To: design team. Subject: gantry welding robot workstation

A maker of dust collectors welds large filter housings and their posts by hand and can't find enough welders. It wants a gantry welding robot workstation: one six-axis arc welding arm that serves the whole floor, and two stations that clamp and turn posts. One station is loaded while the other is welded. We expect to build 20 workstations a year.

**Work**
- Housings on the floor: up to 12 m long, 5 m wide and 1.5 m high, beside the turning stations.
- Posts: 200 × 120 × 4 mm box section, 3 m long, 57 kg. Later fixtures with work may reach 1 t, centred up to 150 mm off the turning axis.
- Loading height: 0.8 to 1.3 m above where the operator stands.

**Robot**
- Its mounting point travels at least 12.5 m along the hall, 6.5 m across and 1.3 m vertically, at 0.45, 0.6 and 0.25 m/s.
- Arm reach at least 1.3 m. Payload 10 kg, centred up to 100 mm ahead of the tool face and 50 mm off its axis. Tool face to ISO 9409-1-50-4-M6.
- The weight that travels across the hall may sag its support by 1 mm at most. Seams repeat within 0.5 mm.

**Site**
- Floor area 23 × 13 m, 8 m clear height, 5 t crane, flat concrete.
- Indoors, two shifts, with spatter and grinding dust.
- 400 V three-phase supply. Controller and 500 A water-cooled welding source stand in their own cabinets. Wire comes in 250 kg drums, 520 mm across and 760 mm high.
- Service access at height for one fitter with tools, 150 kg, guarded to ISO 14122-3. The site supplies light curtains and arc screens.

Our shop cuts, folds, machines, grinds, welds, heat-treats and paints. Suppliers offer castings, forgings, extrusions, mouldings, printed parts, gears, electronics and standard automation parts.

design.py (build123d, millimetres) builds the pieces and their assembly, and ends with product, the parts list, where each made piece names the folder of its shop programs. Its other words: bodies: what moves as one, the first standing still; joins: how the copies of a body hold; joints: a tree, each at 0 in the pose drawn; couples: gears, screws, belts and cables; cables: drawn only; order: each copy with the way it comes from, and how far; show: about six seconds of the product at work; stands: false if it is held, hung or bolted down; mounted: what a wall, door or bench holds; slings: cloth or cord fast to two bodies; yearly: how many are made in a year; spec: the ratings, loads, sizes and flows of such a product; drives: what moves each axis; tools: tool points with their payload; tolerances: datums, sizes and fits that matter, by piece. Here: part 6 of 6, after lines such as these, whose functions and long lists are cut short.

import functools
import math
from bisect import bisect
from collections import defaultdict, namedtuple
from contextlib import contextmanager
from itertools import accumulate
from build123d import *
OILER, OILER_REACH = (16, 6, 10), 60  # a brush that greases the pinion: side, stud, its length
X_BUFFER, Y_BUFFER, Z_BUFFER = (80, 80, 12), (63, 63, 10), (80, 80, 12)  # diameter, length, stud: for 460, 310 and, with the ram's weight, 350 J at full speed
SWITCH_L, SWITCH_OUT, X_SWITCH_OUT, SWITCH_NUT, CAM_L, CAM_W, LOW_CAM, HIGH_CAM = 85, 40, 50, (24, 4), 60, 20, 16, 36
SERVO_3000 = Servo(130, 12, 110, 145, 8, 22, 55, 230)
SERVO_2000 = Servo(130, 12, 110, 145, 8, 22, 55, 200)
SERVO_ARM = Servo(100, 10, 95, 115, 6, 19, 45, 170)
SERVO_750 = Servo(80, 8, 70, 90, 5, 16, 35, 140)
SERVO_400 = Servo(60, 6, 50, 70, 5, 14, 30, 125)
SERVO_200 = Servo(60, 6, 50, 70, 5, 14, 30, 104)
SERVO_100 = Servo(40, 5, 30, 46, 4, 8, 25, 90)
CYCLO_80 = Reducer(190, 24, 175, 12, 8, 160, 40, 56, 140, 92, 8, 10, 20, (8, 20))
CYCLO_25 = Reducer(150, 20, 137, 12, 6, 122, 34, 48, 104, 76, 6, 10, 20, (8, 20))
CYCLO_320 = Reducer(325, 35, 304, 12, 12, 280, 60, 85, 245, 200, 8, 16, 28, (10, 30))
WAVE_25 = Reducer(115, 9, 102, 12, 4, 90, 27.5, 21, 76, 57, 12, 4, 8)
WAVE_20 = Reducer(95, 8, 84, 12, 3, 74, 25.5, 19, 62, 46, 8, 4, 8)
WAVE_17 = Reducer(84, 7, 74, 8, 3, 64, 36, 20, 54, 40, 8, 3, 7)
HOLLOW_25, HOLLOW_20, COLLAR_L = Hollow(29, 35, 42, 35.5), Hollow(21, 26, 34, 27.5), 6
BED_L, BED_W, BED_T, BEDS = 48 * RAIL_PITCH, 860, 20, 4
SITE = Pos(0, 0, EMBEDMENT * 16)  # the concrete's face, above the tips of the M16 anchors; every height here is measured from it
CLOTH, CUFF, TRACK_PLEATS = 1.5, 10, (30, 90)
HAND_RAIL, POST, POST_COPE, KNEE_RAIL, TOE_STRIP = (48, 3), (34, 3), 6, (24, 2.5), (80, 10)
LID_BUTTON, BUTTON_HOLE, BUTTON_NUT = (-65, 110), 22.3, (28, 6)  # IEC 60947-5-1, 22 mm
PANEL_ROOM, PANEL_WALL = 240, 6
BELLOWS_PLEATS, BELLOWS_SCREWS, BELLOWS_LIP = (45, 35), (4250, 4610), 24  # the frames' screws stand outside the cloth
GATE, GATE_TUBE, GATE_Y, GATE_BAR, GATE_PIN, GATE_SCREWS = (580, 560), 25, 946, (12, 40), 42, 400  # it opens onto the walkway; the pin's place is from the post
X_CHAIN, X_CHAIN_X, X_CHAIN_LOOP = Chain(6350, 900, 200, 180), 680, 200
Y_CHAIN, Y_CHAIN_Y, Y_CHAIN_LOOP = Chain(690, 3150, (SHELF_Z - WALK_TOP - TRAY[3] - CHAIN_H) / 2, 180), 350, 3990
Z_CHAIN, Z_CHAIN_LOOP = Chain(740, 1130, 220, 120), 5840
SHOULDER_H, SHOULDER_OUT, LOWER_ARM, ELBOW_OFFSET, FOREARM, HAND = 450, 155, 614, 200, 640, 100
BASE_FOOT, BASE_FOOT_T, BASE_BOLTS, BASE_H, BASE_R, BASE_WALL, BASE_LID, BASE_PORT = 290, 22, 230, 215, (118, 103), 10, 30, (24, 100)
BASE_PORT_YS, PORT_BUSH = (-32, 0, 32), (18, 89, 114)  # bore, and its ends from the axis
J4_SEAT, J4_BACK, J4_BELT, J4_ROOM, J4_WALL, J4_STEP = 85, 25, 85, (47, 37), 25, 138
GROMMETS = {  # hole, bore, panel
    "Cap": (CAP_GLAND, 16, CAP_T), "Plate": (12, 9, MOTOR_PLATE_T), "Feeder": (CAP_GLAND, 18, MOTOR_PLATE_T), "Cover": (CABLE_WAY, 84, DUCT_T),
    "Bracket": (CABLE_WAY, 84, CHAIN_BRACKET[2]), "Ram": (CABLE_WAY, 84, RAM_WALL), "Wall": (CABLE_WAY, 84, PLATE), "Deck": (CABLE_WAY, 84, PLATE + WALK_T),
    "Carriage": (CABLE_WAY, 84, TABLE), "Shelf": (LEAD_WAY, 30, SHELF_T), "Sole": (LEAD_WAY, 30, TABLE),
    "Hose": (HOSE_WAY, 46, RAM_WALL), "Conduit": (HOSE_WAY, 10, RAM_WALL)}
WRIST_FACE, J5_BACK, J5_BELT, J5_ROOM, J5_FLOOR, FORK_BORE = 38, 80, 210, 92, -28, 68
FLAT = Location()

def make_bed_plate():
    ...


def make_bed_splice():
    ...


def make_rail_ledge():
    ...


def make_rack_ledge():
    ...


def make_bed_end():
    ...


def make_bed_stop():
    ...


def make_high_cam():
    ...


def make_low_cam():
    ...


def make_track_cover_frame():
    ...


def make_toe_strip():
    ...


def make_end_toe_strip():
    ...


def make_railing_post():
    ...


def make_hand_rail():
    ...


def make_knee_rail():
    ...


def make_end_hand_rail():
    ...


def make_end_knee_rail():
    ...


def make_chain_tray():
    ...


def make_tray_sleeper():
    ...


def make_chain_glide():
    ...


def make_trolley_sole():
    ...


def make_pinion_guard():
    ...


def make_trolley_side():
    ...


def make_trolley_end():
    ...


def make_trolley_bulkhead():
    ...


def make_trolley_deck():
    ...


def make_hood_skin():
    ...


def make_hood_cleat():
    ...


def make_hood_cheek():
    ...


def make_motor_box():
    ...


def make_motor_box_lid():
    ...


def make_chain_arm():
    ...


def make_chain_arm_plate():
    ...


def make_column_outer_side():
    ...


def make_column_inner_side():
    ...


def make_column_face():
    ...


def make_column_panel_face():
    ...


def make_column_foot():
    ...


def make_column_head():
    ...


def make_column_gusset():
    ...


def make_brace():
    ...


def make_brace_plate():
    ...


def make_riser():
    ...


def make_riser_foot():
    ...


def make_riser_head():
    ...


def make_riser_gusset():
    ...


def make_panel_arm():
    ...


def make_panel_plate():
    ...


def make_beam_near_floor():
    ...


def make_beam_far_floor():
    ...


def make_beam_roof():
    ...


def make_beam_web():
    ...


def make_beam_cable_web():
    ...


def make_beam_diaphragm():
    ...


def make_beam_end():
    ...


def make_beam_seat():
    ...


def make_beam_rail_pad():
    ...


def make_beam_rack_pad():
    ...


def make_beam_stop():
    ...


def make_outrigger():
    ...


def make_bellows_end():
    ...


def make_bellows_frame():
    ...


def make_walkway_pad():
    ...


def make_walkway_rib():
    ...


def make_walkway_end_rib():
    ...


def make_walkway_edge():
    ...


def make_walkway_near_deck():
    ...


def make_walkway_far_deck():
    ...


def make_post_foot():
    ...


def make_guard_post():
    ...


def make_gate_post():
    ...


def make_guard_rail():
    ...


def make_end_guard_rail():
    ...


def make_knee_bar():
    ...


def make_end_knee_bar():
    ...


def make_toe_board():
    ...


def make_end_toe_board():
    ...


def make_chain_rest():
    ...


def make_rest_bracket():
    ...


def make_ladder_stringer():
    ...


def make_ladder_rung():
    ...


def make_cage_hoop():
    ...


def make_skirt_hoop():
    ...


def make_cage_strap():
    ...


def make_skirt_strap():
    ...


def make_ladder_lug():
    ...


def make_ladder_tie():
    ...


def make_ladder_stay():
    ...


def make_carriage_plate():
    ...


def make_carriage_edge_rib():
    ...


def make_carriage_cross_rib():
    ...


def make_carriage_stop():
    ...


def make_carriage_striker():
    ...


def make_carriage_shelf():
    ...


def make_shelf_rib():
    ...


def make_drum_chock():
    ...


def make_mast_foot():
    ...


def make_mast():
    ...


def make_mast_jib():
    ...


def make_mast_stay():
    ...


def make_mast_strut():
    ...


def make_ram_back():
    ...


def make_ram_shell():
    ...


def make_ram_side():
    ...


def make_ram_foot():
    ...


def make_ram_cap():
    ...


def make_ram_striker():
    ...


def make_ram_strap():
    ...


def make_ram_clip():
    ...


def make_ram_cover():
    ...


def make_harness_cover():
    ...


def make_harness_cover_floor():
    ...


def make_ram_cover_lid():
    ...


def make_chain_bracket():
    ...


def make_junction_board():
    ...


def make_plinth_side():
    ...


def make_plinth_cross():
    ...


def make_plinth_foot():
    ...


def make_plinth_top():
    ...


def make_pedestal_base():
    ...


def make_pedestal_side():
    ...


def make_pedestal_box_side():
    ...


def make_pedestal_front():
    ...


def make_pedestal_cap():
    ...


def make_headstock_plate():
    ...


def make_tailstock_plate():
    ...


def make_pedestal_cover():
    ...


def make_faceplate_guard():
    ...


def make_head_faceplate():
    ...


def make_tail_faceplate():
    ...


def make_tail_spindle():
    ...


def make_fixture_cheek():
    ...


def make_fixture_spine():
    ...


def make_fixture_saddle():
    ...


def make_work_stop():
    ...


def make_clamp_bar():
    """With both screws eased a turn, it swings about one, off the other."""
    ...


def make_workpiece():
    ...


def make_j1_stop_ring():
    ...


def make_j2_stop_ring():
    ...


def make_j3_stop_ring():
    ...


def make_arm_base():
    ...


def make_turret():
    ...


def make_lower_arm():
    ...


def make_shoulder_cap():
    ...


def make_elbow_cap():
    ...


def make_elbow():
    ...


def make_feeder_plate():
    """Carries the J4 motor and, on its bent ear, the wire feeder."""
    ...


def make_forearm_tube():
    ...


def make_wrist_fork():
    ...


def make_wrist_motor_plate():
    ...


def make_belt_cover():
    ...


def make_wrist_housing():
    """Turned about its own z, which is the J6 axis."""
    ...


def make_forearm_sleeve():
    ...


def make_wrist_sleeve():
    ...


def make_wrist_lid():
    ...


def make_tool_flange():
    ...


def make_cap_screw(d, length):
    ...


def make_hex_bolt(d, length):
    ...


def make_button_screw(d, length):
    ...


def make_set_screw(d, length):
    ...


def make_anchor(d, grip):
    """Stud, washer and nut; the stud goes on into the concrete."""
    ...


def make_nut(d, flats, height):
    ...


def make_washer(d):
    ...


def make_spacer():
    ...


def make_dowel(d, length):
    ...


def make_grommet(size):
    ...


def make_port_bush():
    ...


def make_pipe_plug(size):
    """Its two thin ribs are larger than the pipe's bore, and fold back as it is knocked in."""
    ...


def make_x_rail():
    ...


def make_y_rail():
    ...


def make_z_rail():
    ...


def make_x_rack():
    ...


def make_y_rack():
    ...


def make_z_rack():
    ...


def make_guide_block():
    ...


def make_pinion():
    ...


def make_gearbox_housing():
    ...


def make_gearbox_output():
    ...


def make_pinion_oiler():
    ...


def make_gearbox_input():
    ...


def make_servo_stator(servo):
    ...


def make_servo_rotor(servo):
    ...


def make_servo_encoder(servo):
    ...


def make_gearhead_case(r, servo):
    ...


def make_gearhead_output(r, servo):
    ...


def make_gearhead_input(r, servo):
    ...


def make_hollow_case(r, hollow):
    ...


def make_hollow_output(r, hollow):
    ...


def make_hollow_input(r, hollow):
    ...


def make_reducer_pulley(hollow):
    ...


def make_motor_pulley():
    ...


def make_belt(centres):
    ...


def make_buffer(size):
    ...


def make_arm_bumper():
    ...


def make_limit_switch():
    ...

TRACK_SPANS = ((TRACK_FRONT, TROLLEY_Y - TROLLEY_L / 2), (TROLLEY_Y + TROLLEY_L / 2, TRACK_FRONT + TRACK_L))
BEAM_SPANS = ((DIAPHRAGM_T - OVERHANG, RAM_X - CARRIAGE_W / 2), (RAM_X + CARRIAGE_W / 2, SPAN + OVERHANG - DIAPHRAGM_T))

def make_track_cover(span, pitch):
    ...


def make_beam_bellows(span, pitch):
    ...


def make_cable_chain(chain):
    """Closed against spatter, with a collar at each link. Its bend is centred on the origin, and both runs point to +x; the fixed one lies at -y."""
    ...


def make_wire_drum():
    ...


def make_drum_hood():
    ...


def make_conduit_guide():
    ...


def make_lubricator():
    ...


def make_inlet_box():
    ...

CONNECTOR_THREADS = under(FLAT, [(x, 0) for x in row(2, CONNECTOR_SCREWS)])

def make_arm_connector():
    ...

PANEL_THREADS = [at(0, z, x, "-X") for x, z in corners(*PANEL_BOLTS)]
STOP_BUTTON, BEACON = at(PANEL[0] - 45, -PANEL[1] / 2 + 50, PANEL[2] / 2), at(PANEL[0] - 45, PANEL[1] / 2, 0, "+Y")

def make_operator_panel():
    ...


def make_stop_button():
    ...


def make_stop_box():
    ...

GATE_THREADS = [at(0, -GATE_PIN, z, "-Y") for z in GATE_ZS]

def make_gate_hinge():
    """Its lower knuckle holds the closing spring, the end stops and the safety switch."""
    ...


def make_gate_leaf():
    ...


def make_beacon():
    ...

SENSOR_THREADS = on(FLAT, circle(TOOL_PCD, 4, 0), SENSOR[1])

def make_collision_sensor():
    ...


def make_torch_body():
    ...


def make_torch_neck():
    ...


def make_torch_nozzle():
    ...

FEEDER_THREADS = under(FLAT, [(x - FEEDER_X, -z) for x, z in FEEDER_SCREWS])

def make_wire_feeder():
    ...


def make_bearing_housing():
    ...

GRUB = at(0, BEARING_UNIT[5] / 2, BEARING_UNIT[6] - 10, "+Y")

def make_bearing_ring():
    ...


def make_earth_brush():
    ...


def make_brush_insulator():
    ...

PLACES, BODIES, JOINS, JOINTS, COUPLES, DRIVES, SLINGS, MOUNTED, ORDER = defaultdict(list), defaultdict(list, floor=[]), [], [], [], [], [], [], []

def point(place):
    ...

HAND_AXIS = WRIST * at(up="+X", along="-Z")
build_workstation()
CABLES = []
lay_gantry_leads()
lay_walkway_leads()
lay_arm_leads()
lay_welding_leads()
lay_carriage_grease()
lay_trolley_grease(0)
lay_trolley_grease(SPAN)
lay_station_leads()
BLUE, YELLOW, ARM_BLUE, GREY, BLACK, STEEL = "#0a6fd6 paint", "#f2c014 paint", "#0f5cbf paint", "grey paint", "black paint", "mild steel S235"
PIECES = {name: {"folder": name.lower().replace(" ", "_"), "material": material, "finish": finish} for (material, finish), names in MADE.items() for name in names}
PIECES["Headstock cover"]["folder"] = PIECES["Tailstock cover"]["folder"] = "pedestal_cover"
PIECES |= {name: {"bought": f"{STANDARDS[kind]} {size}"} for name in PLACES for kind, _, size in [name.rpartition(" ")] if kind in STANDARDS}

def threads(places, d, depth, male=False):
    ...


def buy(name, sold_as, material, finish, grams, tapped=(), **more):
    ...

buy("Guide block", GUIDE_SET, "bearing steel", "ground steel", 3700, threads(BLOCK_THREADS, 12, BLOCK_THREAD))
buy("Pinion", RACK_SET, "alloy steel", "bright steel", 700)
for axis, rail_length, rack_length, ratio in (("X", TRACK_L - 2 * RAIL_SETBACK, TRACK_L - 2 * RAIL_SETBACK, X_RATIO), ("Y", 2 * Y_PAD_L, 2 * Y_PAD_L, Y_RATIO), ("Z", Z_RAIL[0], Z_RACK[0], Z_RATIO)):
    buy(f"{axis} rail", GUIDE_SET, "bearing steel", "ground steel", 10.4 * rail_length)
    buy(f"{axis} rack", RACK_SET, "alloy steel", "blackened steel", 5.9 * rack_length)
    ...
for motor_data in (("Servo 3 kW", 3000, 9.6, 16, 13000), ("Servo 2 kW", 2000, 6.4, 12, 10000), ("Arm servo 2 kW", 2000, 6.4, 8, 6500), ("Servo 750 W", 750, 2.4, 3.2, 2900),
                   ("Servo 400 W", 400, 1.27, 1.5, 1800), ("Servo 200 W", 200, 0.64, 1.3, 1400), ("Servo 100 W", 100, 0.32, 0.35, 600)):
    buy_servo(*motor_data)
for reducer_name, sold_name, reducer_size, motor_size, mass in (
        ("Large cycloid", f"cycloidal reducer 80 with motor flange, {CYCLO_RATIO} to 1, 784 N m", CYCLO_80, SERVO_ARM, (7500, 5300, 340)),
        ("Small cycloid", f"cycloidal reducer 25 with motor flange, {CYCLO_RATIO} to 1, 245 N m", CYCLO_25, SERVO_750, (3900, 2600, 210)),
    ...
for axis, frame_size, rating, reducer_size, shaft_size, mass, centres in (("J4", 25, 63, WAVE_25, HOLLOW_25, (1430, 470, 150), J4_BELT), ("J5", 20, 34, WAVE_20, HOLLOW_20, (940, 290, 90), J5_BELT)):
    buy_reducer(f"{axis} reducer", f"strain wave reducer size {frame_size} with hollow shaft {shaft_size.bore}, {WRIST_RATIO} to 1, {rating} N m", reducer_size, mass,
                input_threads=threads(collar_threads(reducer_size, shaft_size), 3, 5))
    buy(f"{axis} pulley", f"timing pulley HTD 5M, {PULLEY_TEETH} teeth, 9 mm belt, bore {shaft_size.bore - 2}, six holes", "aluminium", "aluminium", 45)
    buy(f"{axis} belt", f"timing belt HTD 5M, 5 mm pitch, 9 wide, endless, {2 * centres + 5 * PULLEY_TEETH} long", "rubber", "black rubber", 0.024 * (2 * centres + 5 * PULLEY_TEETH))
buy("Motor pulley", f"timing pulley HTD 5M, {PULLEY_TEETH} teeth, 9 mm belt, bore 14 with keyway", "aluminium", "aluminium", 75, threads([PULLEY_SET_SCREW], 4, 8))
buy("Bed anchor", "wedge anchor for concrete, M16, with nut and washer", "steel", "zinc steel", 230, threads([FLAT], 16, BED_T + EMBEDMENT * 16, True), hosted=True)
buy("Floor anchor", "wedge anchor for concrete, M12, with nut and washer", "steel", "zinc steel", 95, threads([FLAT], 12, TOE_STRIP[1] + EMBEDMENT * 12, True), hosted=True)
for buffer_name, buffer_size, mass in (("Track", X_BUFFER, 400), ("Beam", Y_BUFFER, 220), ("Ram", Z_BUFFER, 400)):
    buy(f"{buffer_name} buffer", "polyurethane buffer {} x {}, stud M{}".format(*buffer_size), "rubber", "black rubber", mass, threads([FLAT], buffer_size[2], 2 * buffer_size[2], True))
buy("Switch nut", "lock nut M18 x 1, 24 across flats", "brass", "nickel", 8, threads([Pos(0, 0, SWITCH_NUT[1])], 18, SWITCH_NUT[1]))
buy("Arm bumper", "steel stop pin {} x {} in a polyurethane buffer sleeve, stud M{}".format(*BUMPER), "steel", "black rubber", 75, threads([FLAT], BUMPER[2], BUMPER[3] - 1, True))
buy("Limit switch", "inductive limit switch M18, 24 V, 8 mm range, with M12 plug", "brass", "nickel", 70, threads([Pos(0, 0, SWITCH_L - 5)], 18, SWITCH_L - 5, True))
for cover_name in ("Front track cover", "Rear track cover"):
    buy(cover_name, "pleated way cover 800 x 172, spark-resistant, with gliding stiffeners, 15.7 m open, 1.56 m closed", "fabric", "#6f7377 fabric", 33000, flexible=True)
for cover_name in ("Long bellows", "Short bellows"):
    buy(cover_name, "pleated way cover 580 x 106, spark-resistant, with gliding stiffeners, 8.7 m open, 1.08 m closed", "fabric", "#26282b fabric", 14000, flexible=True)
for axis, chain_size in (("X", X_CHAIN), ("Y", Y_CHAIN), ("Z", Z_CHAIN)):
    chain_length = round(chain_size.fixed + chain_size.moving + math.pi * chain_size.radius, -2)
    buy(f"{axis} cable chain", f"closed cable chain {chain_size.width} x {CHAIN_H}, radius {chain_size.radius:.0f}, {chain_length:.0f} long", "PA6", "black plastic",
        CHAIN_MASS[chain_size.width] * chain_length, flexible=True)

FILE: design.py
for grommet_name, grommet_size in GROMMETS.items():
    PIECES[f"{grommet_name} grommet"] = {"bought": "rubber grommet, hole {}, bore {}, panel {}".format(*grommet_size), "material": "rubber", "finish": "black rubber"}
buy("Port bush", f"rubber cable bush, hole {BASE_PORT[0]}, bore {PORT_BUSH[0]}", "rubber", "black rubber", 7)
for rail_name, rail_size, mass in (("Hand", HAND_RAIL, 4), ("Knee", KNEE_RAIL, 1)):
    buy(f"{rail_name} rail plug", "ribbed end plug for pipe {} x {}".format(*rail_size), "HDPE", "#f2c014 plastic", mass, flexible=True)
buy("Board spacer", "spacer sleeve 6 x 3.2 x 10", "brass", "brass", 2)
buy("Collision sensor", "torch collision sensor 24 V, flange ISO 9409-1-50-4-M6", "aluminium", "aluminium", 750, threads(SENSOR_THREADS, 4, 10))
for torch_part, torch_material, torch_finish, mass in (("body", "aluminium", "black plastic", 500), ("neck", "stainless steel", "chrome", 170), ("nozzle", "copper", "copper", 150)):
    buy(f"Torch {torch_part}", "robot MIG torch 500 A, water-cooled", torch_material, torch_finish, mass)
buy("Wire feeder", "four-roll wire feeder 24 V 100 W with gas valve", "aluminium", "#aeb4b0 paint", 5500, threads(FEEDER_THREADS, 6, 14))
buy("Wire drum", "welding wire drum 250 kg", "card", "#c9a178 paint", 260000)
buy("Drum hood", "hood for a 520 mm wire drum", "PC", "white plastic", 900)

buy("Conduit guide", "conduit guide ring, stud M8", "PA6", "white plastic", 120, threads([FLAT], 8, 50, True))
buy("Lubricator", "central grease pump 24 V 30 W, 1 litre, ten outlets", "aluminium", GREY, 4500)
buy("Pinion oiler", "grease brush for a pinion, stud M6", "aluminium", "aluminium", 45, threads([FLAT], *OILER[1:], True))
buy("Inlet box", "connector box with four heavy-duty sockets and two cable gland frames", "aluminium", GREY, 6000)
buy("Arm connector", "heavy-duty connector, 64 poles and earth, keyed, with housing", "aluminium", GREY, 900, threads(CONNECTOR_THREADS, 6, 12))
buy("Operator panel", "operator panel 24 V with touch screen", "aluminium", "#a9c3d9 paint", 6000, threads(PANEL_THREADS, 8, 16) + threads([STOP_BUTTON, BEACON], 22, PANEL_WALL))
buy("Emergency stop button", "emergency stop button 22 mm, 40 mm head, 2 NC", "PA6", "red plastic", 60, threads([FLAT], 22, 15, True))
buy("Button nut", "ring nut M22 x 1.5", "PA6", "black plastic", 3, threads([Pos(0, 0, BUTTON_NUT[1])], 22, BUTTON_NUT[1]))
STOP_STATION, SAFETY_GATE = "control station 24 V with emergency stop (2 NC), release and reset buttons", "self-closing safety gate 600, hinge with end stops and safety switch (2 NC)"
buy("Stop box", STOP_STATION, "aluminium", YELLOW, 1400)
buy("Stop box button", STOP_STATION, "PA6", "red plastic", 60)
buy("Gate hinge", SAFETY_GATE, "steel", YELLOW, 3500, threads(GATE_THREADS, 8, GATE_BAR[0]))
buy("Gate leaf", SAFETY_GATE, "steel", YELLOW, 3000)
buy("Beacon", "signal lamp 24 V 2 W, 22 mm stem", "PC", "orange plastic", 120, threads([FLAT], 22, 15, True))
buy("Tail bearing housing", "self-aligning four-bolt flange bearing, shaft 60", "cast iron", "dark grey paint", 3000)
buy("Tail bearing ring", "self-aligning four-bolt flange bearing, shaft 60", "bearing steel", "bright steel", 1200, threads([GRUB], 10, 8))
EARTH_BRUSH = "welding earth brush 300 A in sprung holder, on an insulating base"
buy("Earth brush", EARTH_BRUSH, "brass", "brass", 750)
buy("Brush insulator", EARTH_BRUSH, "phenolic laminate", "#6b3b1e plastic", 55)
buy("Workpiece", "steel tube 200 x 120 x 4, the part being welded", "steel", "grey steel", 57000, prop=True)

if __name__ == "__main__":

    def copies(name, shape):
        return [place * shape for place in PLACES[name]]

    assembly = Compound(children=[
        *copies("Bed plate", make_bed_plate()),  # Bed plate
        *copies("Rack ledge", make_rack_ledge()),  # Rack ledge
        *copies("Rail ledge", make_rail_ledge()),  # Rail ledge
        *copies("Bed end", make_bed_end()),  # Bed end
        *copies("Bed stop", make_bed_stop()),  # Bed stop
        *copies("High cam", make_high_cam()),  # High cam
        *copies("Bed splice", make_bed_splice()),  # Bed splice
        *copies("Bed anchor", make_anchor(16, BED_T)),  # Bed anchor
        *copies("Track buffer", make_buffer(X_BUFFER)),  # Track buffer
        *copies("X rail", make_x_rail()),  # X rail
        *copies("Guide block", make_guide_block()),  # Guide block
        *copies("X rack", make_x_rack()),  # X rack
        *copies("Trolley sole", make_trolley_sole()),  # Trolley sole
        *copies("Trolley side", make_trolley_side()),  # Trolley side
        *copies("Trolley bulkhead", make_trolley_bulkhead()),  # Trolley bulkhead
        *copies("Trolley end", make_trolley_end()),  # Trolley end
        *copies("Trolley deck", make_trolley_deck()),  # Trolley deck
        *copies("Hood cleat", make_hood_cleat()),  # Hood cleat
        *copies("Pinion oiler", make_pinion_oiler()),  # Pinion oiler
        *copies("Sole grommet", make_grommet(GROMMETS["Sole"])),  # Sole grommet
        *copies("X gearbox housing", make_gearbox_housing()),  # X gearbox housing
        *copies("X gearbox output", make_gearbox_output()),  # X gearbox output
        *copies("X gearbox input", make_gearbox_input()),  # X gearbox input
        *copies("Pinion", make_pinion()),  # Pinion
        *copies("Servo 3 kW stator", make_servo_stator(SERVO_3000)),  # Servo 3 kW stator
        *copies("Servo 3 kW rotor", make_servo_rotor(SERVO_3000)),  # Servo 3 kW rotor
        *copies("Servo 3 kW encoder", make_servo_encoder(SERVO_3000)),  # Servo 3 kW encoder
        *copies("Limit switch", make_limit_switch()),  # Limit switch
        *copies("Switch nut", make_nut(18, *SWITCH_NUT)),  # Switch nut
        *copies("Wall grommet", make_grommet(GROMMETS["Wall"])),  # Wall grommet
        *copies("Column outer side", make_column_outer_side()),  # Column outer side
        *copies("Column face", make_column_face()),  # Column face
        *copies("Column inner side", make_column_inner_side()),  # Column inner side
        *copies("Column foot", make_column_foot()),  # Column foot
        *copies("Column head", make_column_head()),  # Column head
        *copies("Column gusset", make_column_gusset()),  # Column gusset
        *copies("Column panel face", make_column_panel_face()),  # Column panel face
        *copies("Riser", make_riser()),  # Riser
        *copies("Riser foot", make_riser_foot()),  # Riser foot
        *copies("Riser head", make_riser_head()),  # Riser head
        *copies("Riser gusset", make_riser_gusset()),  # Riser gusset
        *copies("Beam near floor", make_beam_near_floor()),  # Beam near floor
        *copies("Beam far floor", make_beam_far_floor()),  # Beam far floor
        *copies("Beam diaphragm", make_beam_diaphragm()),  # Beam diaphragm
        *copies("Beam end", make_beam_end()),  # Beam end
        *copies("Beam web", make_beam_web()),  # Beam web
        *copies("Beam cable web", make_beam_cable_web()),  # Beam cable web
        *copies("Beam roof", make_beam_roof()),  # Beam roof
        *copies("Beam seat", make_beam_seat()),  # Beam seat
        *copies("Beam rail pad", make_beam_rail_pad()),  # Beam rail pad
        *copies("Beam rack pad", make_beam_rack_pad()),  # Beam rack pad
        *copies("Beam stop", make_beam_stop()),  # Beam stop
        *copies("Outrigger", make_outrigger()),  # Outrigger
        *copies("Bellows end", make_bellows_end()),  # Bellows end
        *copies("Walkway pad", make_walkway_pad()),  # Walkway pad
        *copies("Walkway end rib", make_walkway_end_rib()),  # Walkway end rib
        *copies("Walkway rib", make_walkway_rib()),  # Walkway rib
        *copies("Walkway edge", make_walkway_edge()),  # Walkway edge
        *copies("Walkway near deck", make_walkway_near_deck()),  # Walkway near deck
        *copies("Walkway far deck", make_walkway_far_deck()),  # Walkway far deck
        *copies("Rest bracket", make_rest_bracket()),  # Rest bracket
        *copies("Chain rest", make_chain_rest()),  # Chain rest
        *copies("Post foot", make_post_foot()),  # Post foot
        *copies("Guard post", make_guard_post()),  # Guard post
        *copies("Gate post", make_gate_post()),  # Gate post
        *copies("Guard rail", make_guard_rail()),  # Guard rail
        *copies("Knee bar", make_knee_bar()),  # Knee bar
        *copies("Toe board", make_toe_board()),  # Toe board
        *copies("End guard rail", make_end_guard_rail()),  # End guard rail
        *copies("End knee bar", make_end_knee_bar()),  # End knee bar
        *copies("End toe board", make_end_toe_board()),  # End toe board
        *copies("Gate hinge", make_gate_hinge()),  # Gate hinge
        *copies("Gate leaf", make_gate_leaf()),  # Gate leaf
        *copies("Stop box", make_stop_box()),  # Stop box
        *copies("Stop box button", make_stop_button()),  # Stop box button
        *copies("Beam buffer", make_buffer(Y_BUFFER)),  # Beam buffer
        *copies("Y rail", make_y_rail()),  # Y rail
        *copies("Y rack", make_y_rack()),  # Y rack
        *copies("Deck grommet", make_grommet(GROMMETS["Deck"])),  # Deck grommet
        *copies("Brace", make_brace()),  # Brace
        *copies("Brace plate", make_brace_plate()),  # Brace plate
        *copies("Ram back", make_ram_back()),  # Ram back
        *copies("Ram shell", make_ram_shell()),  # Ram shell
        *copies("Ram side", make_ram_side()),  # Ram side
        *copies("Ram foot", make_ram_foot()),  # Ram foot
        *copies("Ram cap", make_ram_cap()),  # Ram cap
        *copies("Low cam", make_low_cam()),  # Low cam
        *copies("Ram grommet", make_grommet(GROMMETS["Ram"])),  # Ram grommet
        *copies("Hose grommet", make_grommet(GROMMETS["Hose"])),  # Hose grommet
        *copies("Conduit grommet", make_grommet(GROMMETS["Conduit"])),  # Conduit grommet
        *copies("Arm connector", make_arm_connector()),  # Arm connector
        *copies("Z rack", make_z_rack()),  # Z rack
        *copies("Z rail", make_z_rail()),  # Z rail
        *copies("Ram striker", make_ram_striker()),  # Ram striker
        *copies("Carriage plate", make_carriage_plate()),  # Carriage plate
        *copies("Carriage shelf", make_carriage_shelf()),  # Carriage shelf
        *copies("Shelf rib", make_shelf_rib()),  # Shelf rib
        *copies("Drum chock", make_drum_chock()),  # Drum chock
        *copies("Carriage striker", make_carriage_striker()),  # Carriage striker
        *copies("Carriage edge rib", make_carriage_edge_rib()),  # Carriage edge rib
        *copies("Carriage cross rib", make_carriage_cross_rib()),  # Carriage cross rib
        *copies("Carriage stop", make_carriage_stop()),  # Carriage stop
        *copies("Ram buffer", make_buffer(Z_BUFFER)),  # Ram buffer
        *copies("Carriage grommet", make_grommet(GROMMETS["Carriage"])),  # Carriage grommet
        *copies("Shelf grommet", make_grommet(GROMMETS["Shelf"])),  # Shelf grommet
        *copies("Y gearbox housing", make_gearbox_housing()),  # Y gearbox housing
        *copies("Y gearbox output", make_gearbox_output()),  # Y gearbox output
        *copies("Y gearbox input", make_gearbox_input()),  # Y gearbox input
        *copies("Servo 2 kW stator", make_servo_stator(SERVO_2000)),  # Servo 2 kW stator
        *copies("Servo 2 kW rotor", make_servo_rotor(SERVO_2000)),  # Servo 2 kW rotor
        *copies("Servo 2 kW encoder", make_servo_encoder(SERVO_2000)),  # Servo 2 kW encoder
        *copies("Z gearbox housing", make_gearbox_housing()),  # Z gearbox housing
        *copies("Z gearbox output", make_gearbox_output()),  # Z gearbox output
        *copies("Z gearbox input", make_gearbox_input()),  # Z gearbox input
        *copies("Arm base", make_arm_base()),  # Arm base
        *copies("Port bush", make_port_bush()),  # Port bush
        *copies("Large cycloid case", make_gearhead_case(CYCLO_80, SERVO_ARM)),  # Large cycloid case
        *copies("Large cycloid output", make_gearhead_output(CYCLO_80, SERVO_ARM)),  # Large cycloid output
        *copies("Large cycloid input", make_gearhead_input(CYCLO_80, SERVO_ARM)),  # Large cycloid input
        *copies("Arm servo 2 kW stator", make_servo_stator(SERVO_ARM)),  # Arm servo 2 kW stator
        *copies("Arm servo 2 kW rotor", make_servo_rotor(SERVO_ARM)),  # Arm servo 2 kW rotor
        *copies("Arm servo 2 kW encoder", make_servo_encoder(SERVO_ARM)),  # Arm servo 2 kW encoder
        *copies("Turret", make_turret()),  # Turret
        *copies("Lower arm", make_lower_arm()),  # Lower arm
        *copies("Elbow", make_elbow()),  # Elbow
        *copies("J1 stop ring", make_j1_stop_ring()),  # J1 stop ring
        *copies("J2 stop ring", make_j2_stop_ring()),  # J2 stop ring
        *copies("J3 stop ring", make_j3_stop_ring()),  # J3 stop ring
        *copies("Arm bumper", make_arm_bumper()),  # Arm bumper
        *copies("Small cycloid case", make_gearhead_case(CYCLO_25, SERVO_750)),  # Small cycloid case
        *copies("Small cycloid output", make_gearhead_output(CYCLO_25, SERVO_750)),  # Small cycloid output
        *copies("Small cycloid input", make_gearhead_input(CYCLO_25, SERVO_750)),  # Small cycloid input
        *copies("Servo 750 W stator", make_servo_stator(SERVO_750)),  # Servo 750 W stator
        *copies("Servo 750 W rotor", make_servo_rotor(SERVO_750)),  # Servo 750 W rotor
        *copies("Servo 750 W encoder", make_servo_encoder(SERVO_750)),  # Servo 750 W encoder
        *copies("Shoulder cap", make_shoulder_cap()),  # Shoulder cap
        *copies("Cap grommet", make_grommet(GROMMETS["Cap"])),  # Cap grommet
        *copies("Elbow cap", make_elbow_cap()),  # Elbow cap
        *copies("J4 reducer case", make_hollow_case(WAVE_25, HOLLOW_25)),  # J4 reducer case
        *copies("J4 reducer output", make_hollow_output(WAVE_25, HOLLOW_25)),  # J4 reducer output
        *copies("J4 reducer input", make_hollow_input(WAVE_25, HOLLOW_25)),  # J4 reducer input
        *copies("J4 pulley", make_reducer_pulley(HOLLOW_25)),  # J4 pulley
        *copies("J4 belt", make_belt(J4_BELT)),  # J4 belt
        *copies("Feeder plate", make_feeder_plate()),  # Feeder plate
        *copies("Feeder grommet", make_grommet(GROMMETS["Feeder"])),  # Feeder grommet
        *copies("Servo 400 W stator", make_servo_stator(SERVO_400)),  # Servo 400 W stator
        *copies("Servo 400 W rotor", make_servo_rotor(SERVO_400)),  # Servo 400 W rotor
        *copies("Servo 400 W encoder", make_servo_encoder(SERVO_400)),  # Servo 400 W encoder
        *copies("Motor pulley", make_motor_pulley()),  # Motor pulley
        *copies("Forearm tube", make_forearm_tube()),  # Forearm tube
        *copies("Forearm sleeve", make_forearm_sleeve()),  # Forearm sleeve
        *copies("Wrist fork", make_wrist_fork()),  # Wrist fork
        *copies("J5 reducer case", make_hollow_case(WAVE_20, HOLLOW_20)),  # J5 reducer case
        *copies("J5 reducer output", make_hollow_output(WAVE_20, HOLLOW_20)),  # J5 reducer output
        *copies("J5 reducer input", make_hollow_input(WAVE_20, HOLLOW_20)),  # J5 reducer input
        *copies("J5 pulley", make_reducer_pulley(HOLLOW_20)),  # J5 pulley
        *copies("Wrist motor plate", make_wrist_motor_plate()),  # Wrist motor plate
        *copies("Plate grommet", make_grommet(GROMMETS["Plate"])),  # Plate grommet
        *copies("Servo 200 W stator", make_servo_stator(SERVO_200)),  # Servo 200 W stator
        *copies("Servo 200 W rotor", make_servo_rotor(SERVO_200)),  # Servo 200 W rotor
        *copies("Servo 200 W encoder", make_servo_encoder(SERVO_200)),  # Servo 200 W encoder
        *copies("J5 belt", make_belt(J5_BELT)),  # J5 belt
        *copies("Belt cover", make_belt_cover()),  # Belt cover
        *copies("Wrist housing", make_wrist_housing()),  # Wrist housing
        *copies("Wrist sleeve", make_wrist_sleeve()),  # Wrist sleeve
        *copies("J6 reducer case", make_gearhead_case(WAVE_17, SERVO_100)),  # J6 reducer case
        *copies("J6 reducer output", make_gearhead_output(WAVE_17, SERVO_100)),  # J6 reducer output
        *copies("J6 reducer input", make_gearhead_input(WAVE_17, SERVO_100)),  # J6 reducer input
        *copies("Servo 100 W stator", make_servo_stator(SERVO_100)),  # Servo 100 W stator
        *copies("Servo 100 W rotor", make_servo_rotor(SERVO_100)),  # Servo 100 W rotor
        *copies("Servo 100 W encoder", make_servo_encoder(SERVO_100)),  # Servo 100 W encoder
        *copies("Wrist lid", make_wrist_lid()),  # Wrist lid
        *copies("Tool flange", make_tool_flange()),  # Tool flange
        *copies("Collision sensor", make_collision_sensor()),  # Collision sensor
        *copies("Torch body", make_torch_body()),  # Torch body
        *copies("Torch neck", make_torch_neck()),  # Torch neck
        *copies("Torch nozzle", make_torch_nozzle()),  # Torch nozzle
        *copies("Wire feeder", make_wire_feeder()),  # Wire feeder
        *copies("Mast", make_mast()),  # Mast
        *copies("Mast foot", make_mast_foot()),  # Mast foot
        *copies("Mast jib", make_mast_jib()),  # Mast jib
        *copies("Mast stay", make_mast_stay()),  # Mast stay
        *copies("Mast strut", make_mast_strut()),  # Mast strut
        *copies("Conduit guide", make_conduit_guide()),  # Conduit guide
        *copies("Lubricator", make_lubricator()),  # Lubricator
        *copies("Wire drum", make_wire_drum()),  # Wire drum
        *copies("Drum hood", make_drum_hood()),  # Drum hood
        *copies("Board spacer", make_spacer()),  # Board spacer
        *copies("Junction board", make_junction_board()),  # Junction board
        *copies("Harness cover", make_harness_cover()),  # Harness cover
        *copies("Harness cover floor", make_harness_cover_floor()),  # Harness cover floor
        *copies("Ram cover lid", make_ram_cover_lid()),  # Ram cover lid
        *copies("Cover grommet", make_grommet(GROMMETS["Cover"])),  # Cover grommet
        *copies("Ram cover", make_ram_cover()),  # Ram cover
        *copies("Chain bracket", make_chain_bracket()),  # Chain bracket
        *copies("Bracket grommet", make_grommet(GROMMETS["Bracket"])),  # Bracket grommet
        *copies("Ram strap", make_ram_strap()),  # Ram strap
        *copies("Ram clip", make_ram_clip()),  # Ram clip
        *copies("Tray sleeper", make_tray_sleeper()),  # Tray sleeper
        *copies("Chain tray", make_chain_tray()),  # Chain tray
        *copies("Floor anchor", make_anchor(12, TOE_STRIP[1])),  # Floor anchor
        *copies("Chain glide", make_chain_glide()),  # Chain glide
        *copies("Inlet box", make_inlet_box()),  # Inlet box
        *copies("Chain arm plate", make_chain_arm_plate()),  # Chain arm plate
        *copies("Chain arm", make_chain_arm()),  # Chain arm
        *copies("X cable chain", make_cable_chain(X_CHAIN)),  # X cable chain
        *copies("Y cable chain", make_cable_chain(Y_CHAIN)),  # Y cable chain
        *copies("Z cable chain", make_cable_chain(Z_CHAIN)),  # Z cable chain
        *copies("Bellows frame", make_bellows_frame()),  # Bellows frame
        *copies("Long bellows", make_beam_bellows(BEAM_SPANS[0], BELLOWS_PLEATS[0])),  # Long bellows
        *copies("Short bellows", make_beam_bellows(BEAM_SPANS[1], BELLOWS_PLEATS[1])),  # Short bellows
        *copies("Track cover frame", make_track_cover_frame()),  # Track cover frame
        *copies("Front track cover", make_track_cover(TRACK_SPANS[0], TRACK_PLEATS[0])),  # Front track cover
        *copies("Rear track cover", make_track_cover(TRACK_SPANS[1], TRACK_PLEATS[1])),  # Rear track cover
        *copies("Hood skin", make_hood_skin()),  # Hood skin
        *copies("Hood cheek", make_hood_cheek()),  # Hood cheek
        *copies("Motor box", make_motor_box()),  # Motor box
        *copies("Motor box lid", make_motor_box_lid()),  # Motor box lid
        *copies("Button nut", make_nut(22, *BUTTON_NUT)),  # Button nut
        *copies("Pinion guard", make_pinion_guard()),  # Pinion guard
        *copies("Ladder stringer", make_ladder_stringer()),  # Ladder stringer
        *copies("Ladder rung", make_ladder_rung()),  # Ladder rung
        *copies("Cage hoop", make_cage_hoop()),  # Cage hoop
        *copies("Cage strap", make_cage_strap()),  # Cage strap
        *copies("Skirt hoop", make_skirt_hoop()),  # Skirt hoop
        *copies("Skirt strap", make_skirt_strap()),  # Skirt strap
        *copies("Ladder lug", make_ladder_lug()),  # Ladder lug
        *copies("Ladder stay", make_ladder_stay()),  # Ladder stay
        *copies("Ladder tie", make_ladder_tie()),  # Ladder tie
        *copies("Panel arm", make_panel_arm()),  # Panel arm
        *copies("Panel plate", make_panel_plate()),  # Panel plate
        *copies("Operator panel", make_operator_panel()),  # Operator panel
        *copies("Emergency stop button", make_stop_button()),  # Emergency stop button
        *copies("Beacon", make_beacon()),  # Beacon
        *copies("Railing post", make_railing_post()),  # Railing post
        *copies("Toe strip", make_toe_strip()),  # Toe strip
        *copies("Knee rail", make_knee_rail()),  # Knee rail
        *copies("Hand rail", make_hand_rail()),  # Hand rail
        *copies("Knee rail plug", make_pipe_plug(KNEE_RAIL)),  # Knee rail plug
        *copies("Hand rail plug", make_pipe_plug(HAND_RAIL)),  # Hand rail plug
        *copies("End toe strip", make_end_toe_strip()),  # End toe strip
        *copies("End knee rail", make_end_knee_rail()),  # End knee rail
        *copies("End hand rail", make_end_hand_rail()),  # End hand rail
        *copies("Plinth side", make_plinth_side()),  # Plinth side
        *copies("Plinth cross", make_plinth_cross()),  # Plinth cross
        *copies("Plinth top", make_plinth_top()),  # Plinth top
        *copies("Plinth foot", make_plinth_foot()),  # Plinth foot
        *copies("Pedestal base", make_pedestal_base()),  # Pedestal base
        *copies("Pedestal side", make_pedestal_side()),  # Pedestal side
        *copies("Pedestal box side", make_pedestal_box_side()),  # Pedestal box side
        *copies("Pedestal front", make_pedestal_front()),  # Pedestal front
        *copies("Headstock plate", make_headstock_plate()),  # Headstock plate
        *copies("Pedestal cap", make_pedestal_cap()),  # Pedestal cap
        *copies("Faceplate guard", make_faceplate_guard()),  # Faceplate guard
        *copies("Positioner cycloid case", make_gearhead_case(CYCLO_320, SERVO_3000)),  # Positioner cycloid case
        *copies("Positioner cycloid output", make_gearhead_output(CYCLO_320, SERVO_3000)),  # Positioner cycloid output
        *copies("Positioner cycloid input", make_gearhead_input(CYCLO_320, SERVO_3000)),  # Positioner cycloid input
        *copies("Head faceplate", make_head_faceplate()),  # Head faceplate
        *copies("Headstock cover", make_pedestal_cover()),  # Headstock cover
        *copies("Fixture spine", make_fixture_spine()),  # Fixture spine
        *copies("Fixture cheek", make_fixture_cheek()),  # Fixture cheek
        *copies("Fixture saddle", make_fixture_saddle()),  # Fixture saddle
        *copies("Work stop", make_work_stop()),  # Work stop
        *copies("Tailstock plate", make_tailstock_plate()),  # Tailstock plate
        *copies("Tail bearing housing", make_bearing_housing()),  # Tail bearing housing
        *copies("Tail bearing ring", make_bearing_ring()),  # Tail bearing ring
        *copies("Tail spindle", make_tail_spindle()),  # Tail spindle
        *copies("Tail faceplate", make_tail_faceplate()),  # Tail faceplate
        *copies("Earth brush", make_earth_brush()),  # Earth brush
        *copies("Brush insulator", make_brush_insulator()),  # Brush insulator
        *copies("Tailstock cover", make_pedestal_cover()),  # Tailstock cover
        *copies("Workpiece", make_workpiece()),  # Workpiece
        *copies("Clamp bar", make_clamp_bar()),  # Clamp bar
        *copies("Button screw M3x8", make_button_screw(3, 8)),  # Button screw M3x8
        *copies("Button screw M4x10", make_button_screw(4, 10)),  # Button screw M4x10
        *copies("Button screw M6x12", make_button_screw(6, 12)),  # Button screw M6x12
        *copies("Button screw M6x16", make_button_screw(6, 16)),  # Button screw M6x16
        *copies("Button screw M6x20", make_button_screw(6, 20)),  # Button screw M6x20
        *copies("Cap screw M3x12", make_cap_screw(3, 12)),  # Cap screw M3x12
        *copies("Cap screw M3x16", make_cap_screw(3, 16)),  # Cap screw M3x16
        *copies("Cap screw M3x20", make_cap_screw(3, 20)),  # Cap screw M3x20
        *copies("Cap screw M4x12", make_cap_screw(4, 12)),  # Cap screw M4x12
        *copies("Cap screw M4x16", make_cap_screw(4, 16)),  # Cap screw M4x16
        *copies("Cap screw M5x12", make_cap_screw(5, 12)),  # Cap screw M5x12
        *copies("Cap screw M5x16", make_cap_screw(5, 16)),  # Cap screw M5x16
        *copies("Cap screw M6x16", make_cap_screw(6, 16)),  # Cap screw M6x16
        *copies("Cap screw M6x20", make_cap_screw(6, 20)),  # Cap screw M6x20
        *copies("Cap screw M6x25", make_cap_screw(6, 25)),  # Cap screw M6x25
        *copies("Cap screw M6x45", make_cap_screw(6, 45)),  # Cap screw M6x45
        *copies("Cap screw M8x16", make_cap_screw(8, 16)),  # Cap screw M8x16
        *copies("Cap screw M8x20", make_cap_screw(8, 20)),  # Cap screw M8x20
        *copies("Cap screw M8x25", make_cap_screw(8, 25)),  # Cap screw M8x25
        *copies("Cap screw M8x35", make_cap_screw(8, 35)),  # Cap screw M8x35
        *copies("Cap screw M8x50", make_cap_screw(8, 50)),  # Cap screw M8x50
        *copies("Cap screw M8x55", make_cap_screw(8, 55)),  # Cap screw M8x55
        *copies("Cap screw M10x25", make_cap_screw(10, 25)),  # Cap screw M10x25
        *copies("Cap screw M10x35", make_cap_screw(10, 35)),  # Cap screw M10x35
        *copies("Cap screw M10x40", make_cap_screw(10, 40)),  # Cap screw M10x40
        *copies("Cap screw M12x35", make_cap_screw(12, 35)),  # Cap screw M12x35
        *copies("Cap screw M12x40", make_cap_screw(12, 40)),  # Cap screw M12x40
        *copies("Cap screw M12x55", make_cap_screw(12, 55)),  # Cap screw M12x55
        *copies("Cap screw M12x120", make_cap_screw(12, 120)),  # Cap screw M12x120
        *copies("Cap screw M16x45", make_cap_screw(16, 45)),  # Cap screw M16x45
        *copies("Dowel 6x12", make_dowel(6, 12)),  # Dowel 6x12
        *copies("Dowel 8x20", make_dowel(8, 20)),  # Dowel 8x20
        *copies("Dowel 10x30", make_dowel(10, 30)),  # Dowel 10x30
        *copies("Dowel 16x40", make_dowel(16, 40)),  # Dowel 16x40
        *copies("Hex bolt M10x16", make_hex_bolt(10, 16)),  # Hex bolt M10x16
        *copies("Hex bolt M10x20", make_hex_bolt(10, 20)),  # Hex bolt M10x20
        *copies("Hex bolt M10x30", make_hex_bolt(10, 30)),  # Hex bolt M10x30
        *copies("Hex bolt M10x70", make_hex_bolt(10, 70)),  # Hex bolt M10x70
        *copies("Hex bolt M12x25", make_hex_bolt(12, 25)),  # Hex bolt M12x25
        *copies("Hex bolt M12x30", make_hex_bolt(12, 30)),  # Hex bolt M12x30
        *copies("Hex bolt M12x35", make_hex_bolt(12, 35)),  # Hex bolt M12x35
        *copies("Hex bolt M12x60", make_hex_bolt(12, 60)),  # Hex bolt M12x60
        *copies("Hex bolt M16x40", make_hex_bolt(16, 40)),  # Hex bolt M16x40
        *copies("Hex bolt M20x45", make_hex_bolt(20, 45)),  # Hex bolt M20x45
        *copies("Hex bolt M20x50", make_hex_bolt(20, 50)),  # Hex bolt M20x50
        *copies("Nut M6", make_nut(6, 10, 5.2)),  # Nut M6
        *copies("Nut M8", make_nut(8, 13, 6.8)),  # Nut M8
        *copies("Nut M10", make_nut(10, 16, 8.4)),  # Nut M10
        *copies("Set screw M4x4", make_set_screw(4, 4)),  # Set screw M4x4
        *copies("Set screw M4x8", make_set_screw(4, 8)),  # Set screw M4x8
        *copies("Set screw M5x5", make_set_screw(5, 5)),  # Set screw M5x5
        *copies("Set screw M6x6", make_set_screw(6, 6)),  # Set screw M6x6
        *copies("Set screw M8x8", make_set_screw(8, 8)),  # Set screw M8x8
        *copies("Set screw M10x8", make_set_screw(10, 8)),  # Set screw M10x8
        *copies("Set screw M16x30", make_set_screw(16, 30)),  # Set screw M16x30
        *copies("Washer M10", make_washer(10)),  # Washer M10
        *copies("Washer M20", make_washer(20)),  # Washer M20
    ])

product = {
    "name": "Gantry arc welding robot workstation",
    "yearly": 20,
    "pieces": PIECES,
    "bodies": BODIES,
    "joins": JOINS,
    "joints": JOINTS,
    "couples": COUPLES,
    "drives": DRIVES,
    "slings": SLINGS,
    "cables": CABLES,
    "order": ORDER,
    "tools": [{"on": "Tool flange-1", "at": point(SITE * HAND_AXIS * Pos(0, 0, HAND)), "payload_kg": 10}],
    "show": [
        {"move": {"Z": 150, "J1": 50, "J5": 20}, "seconds": 1},
        {"move": {"X": 1400, "Y": -1200, "J1": 0, "J2": -20, "J3": 15, "P2": 180}, "seconds": 2},
        {"move": {"X": -1000, "Y": 330, "Z": -40, "J2": 0, "J3": 0, "J4": 25, "J5": 0, "J6": 90}, "seconds": 2},
        {"move": {"X": -1500, "J4": -25, "J6": -120}, "seconds": 2, "steady": True},
        {"move": {"X": 0, "Y": 0, "Z": 0, "J4": 0, "J6": 0, "P1": 30, "P2": 0}, "seconds": 1.5},
    ],
    "tolerances": {"together": [["Column foot", "Trolley deck"], ["Column head", "Beam seat"]]},
    "stands": False,
    "mounted": MOUNTED,
    "spec": {"grams": 18500000},
}
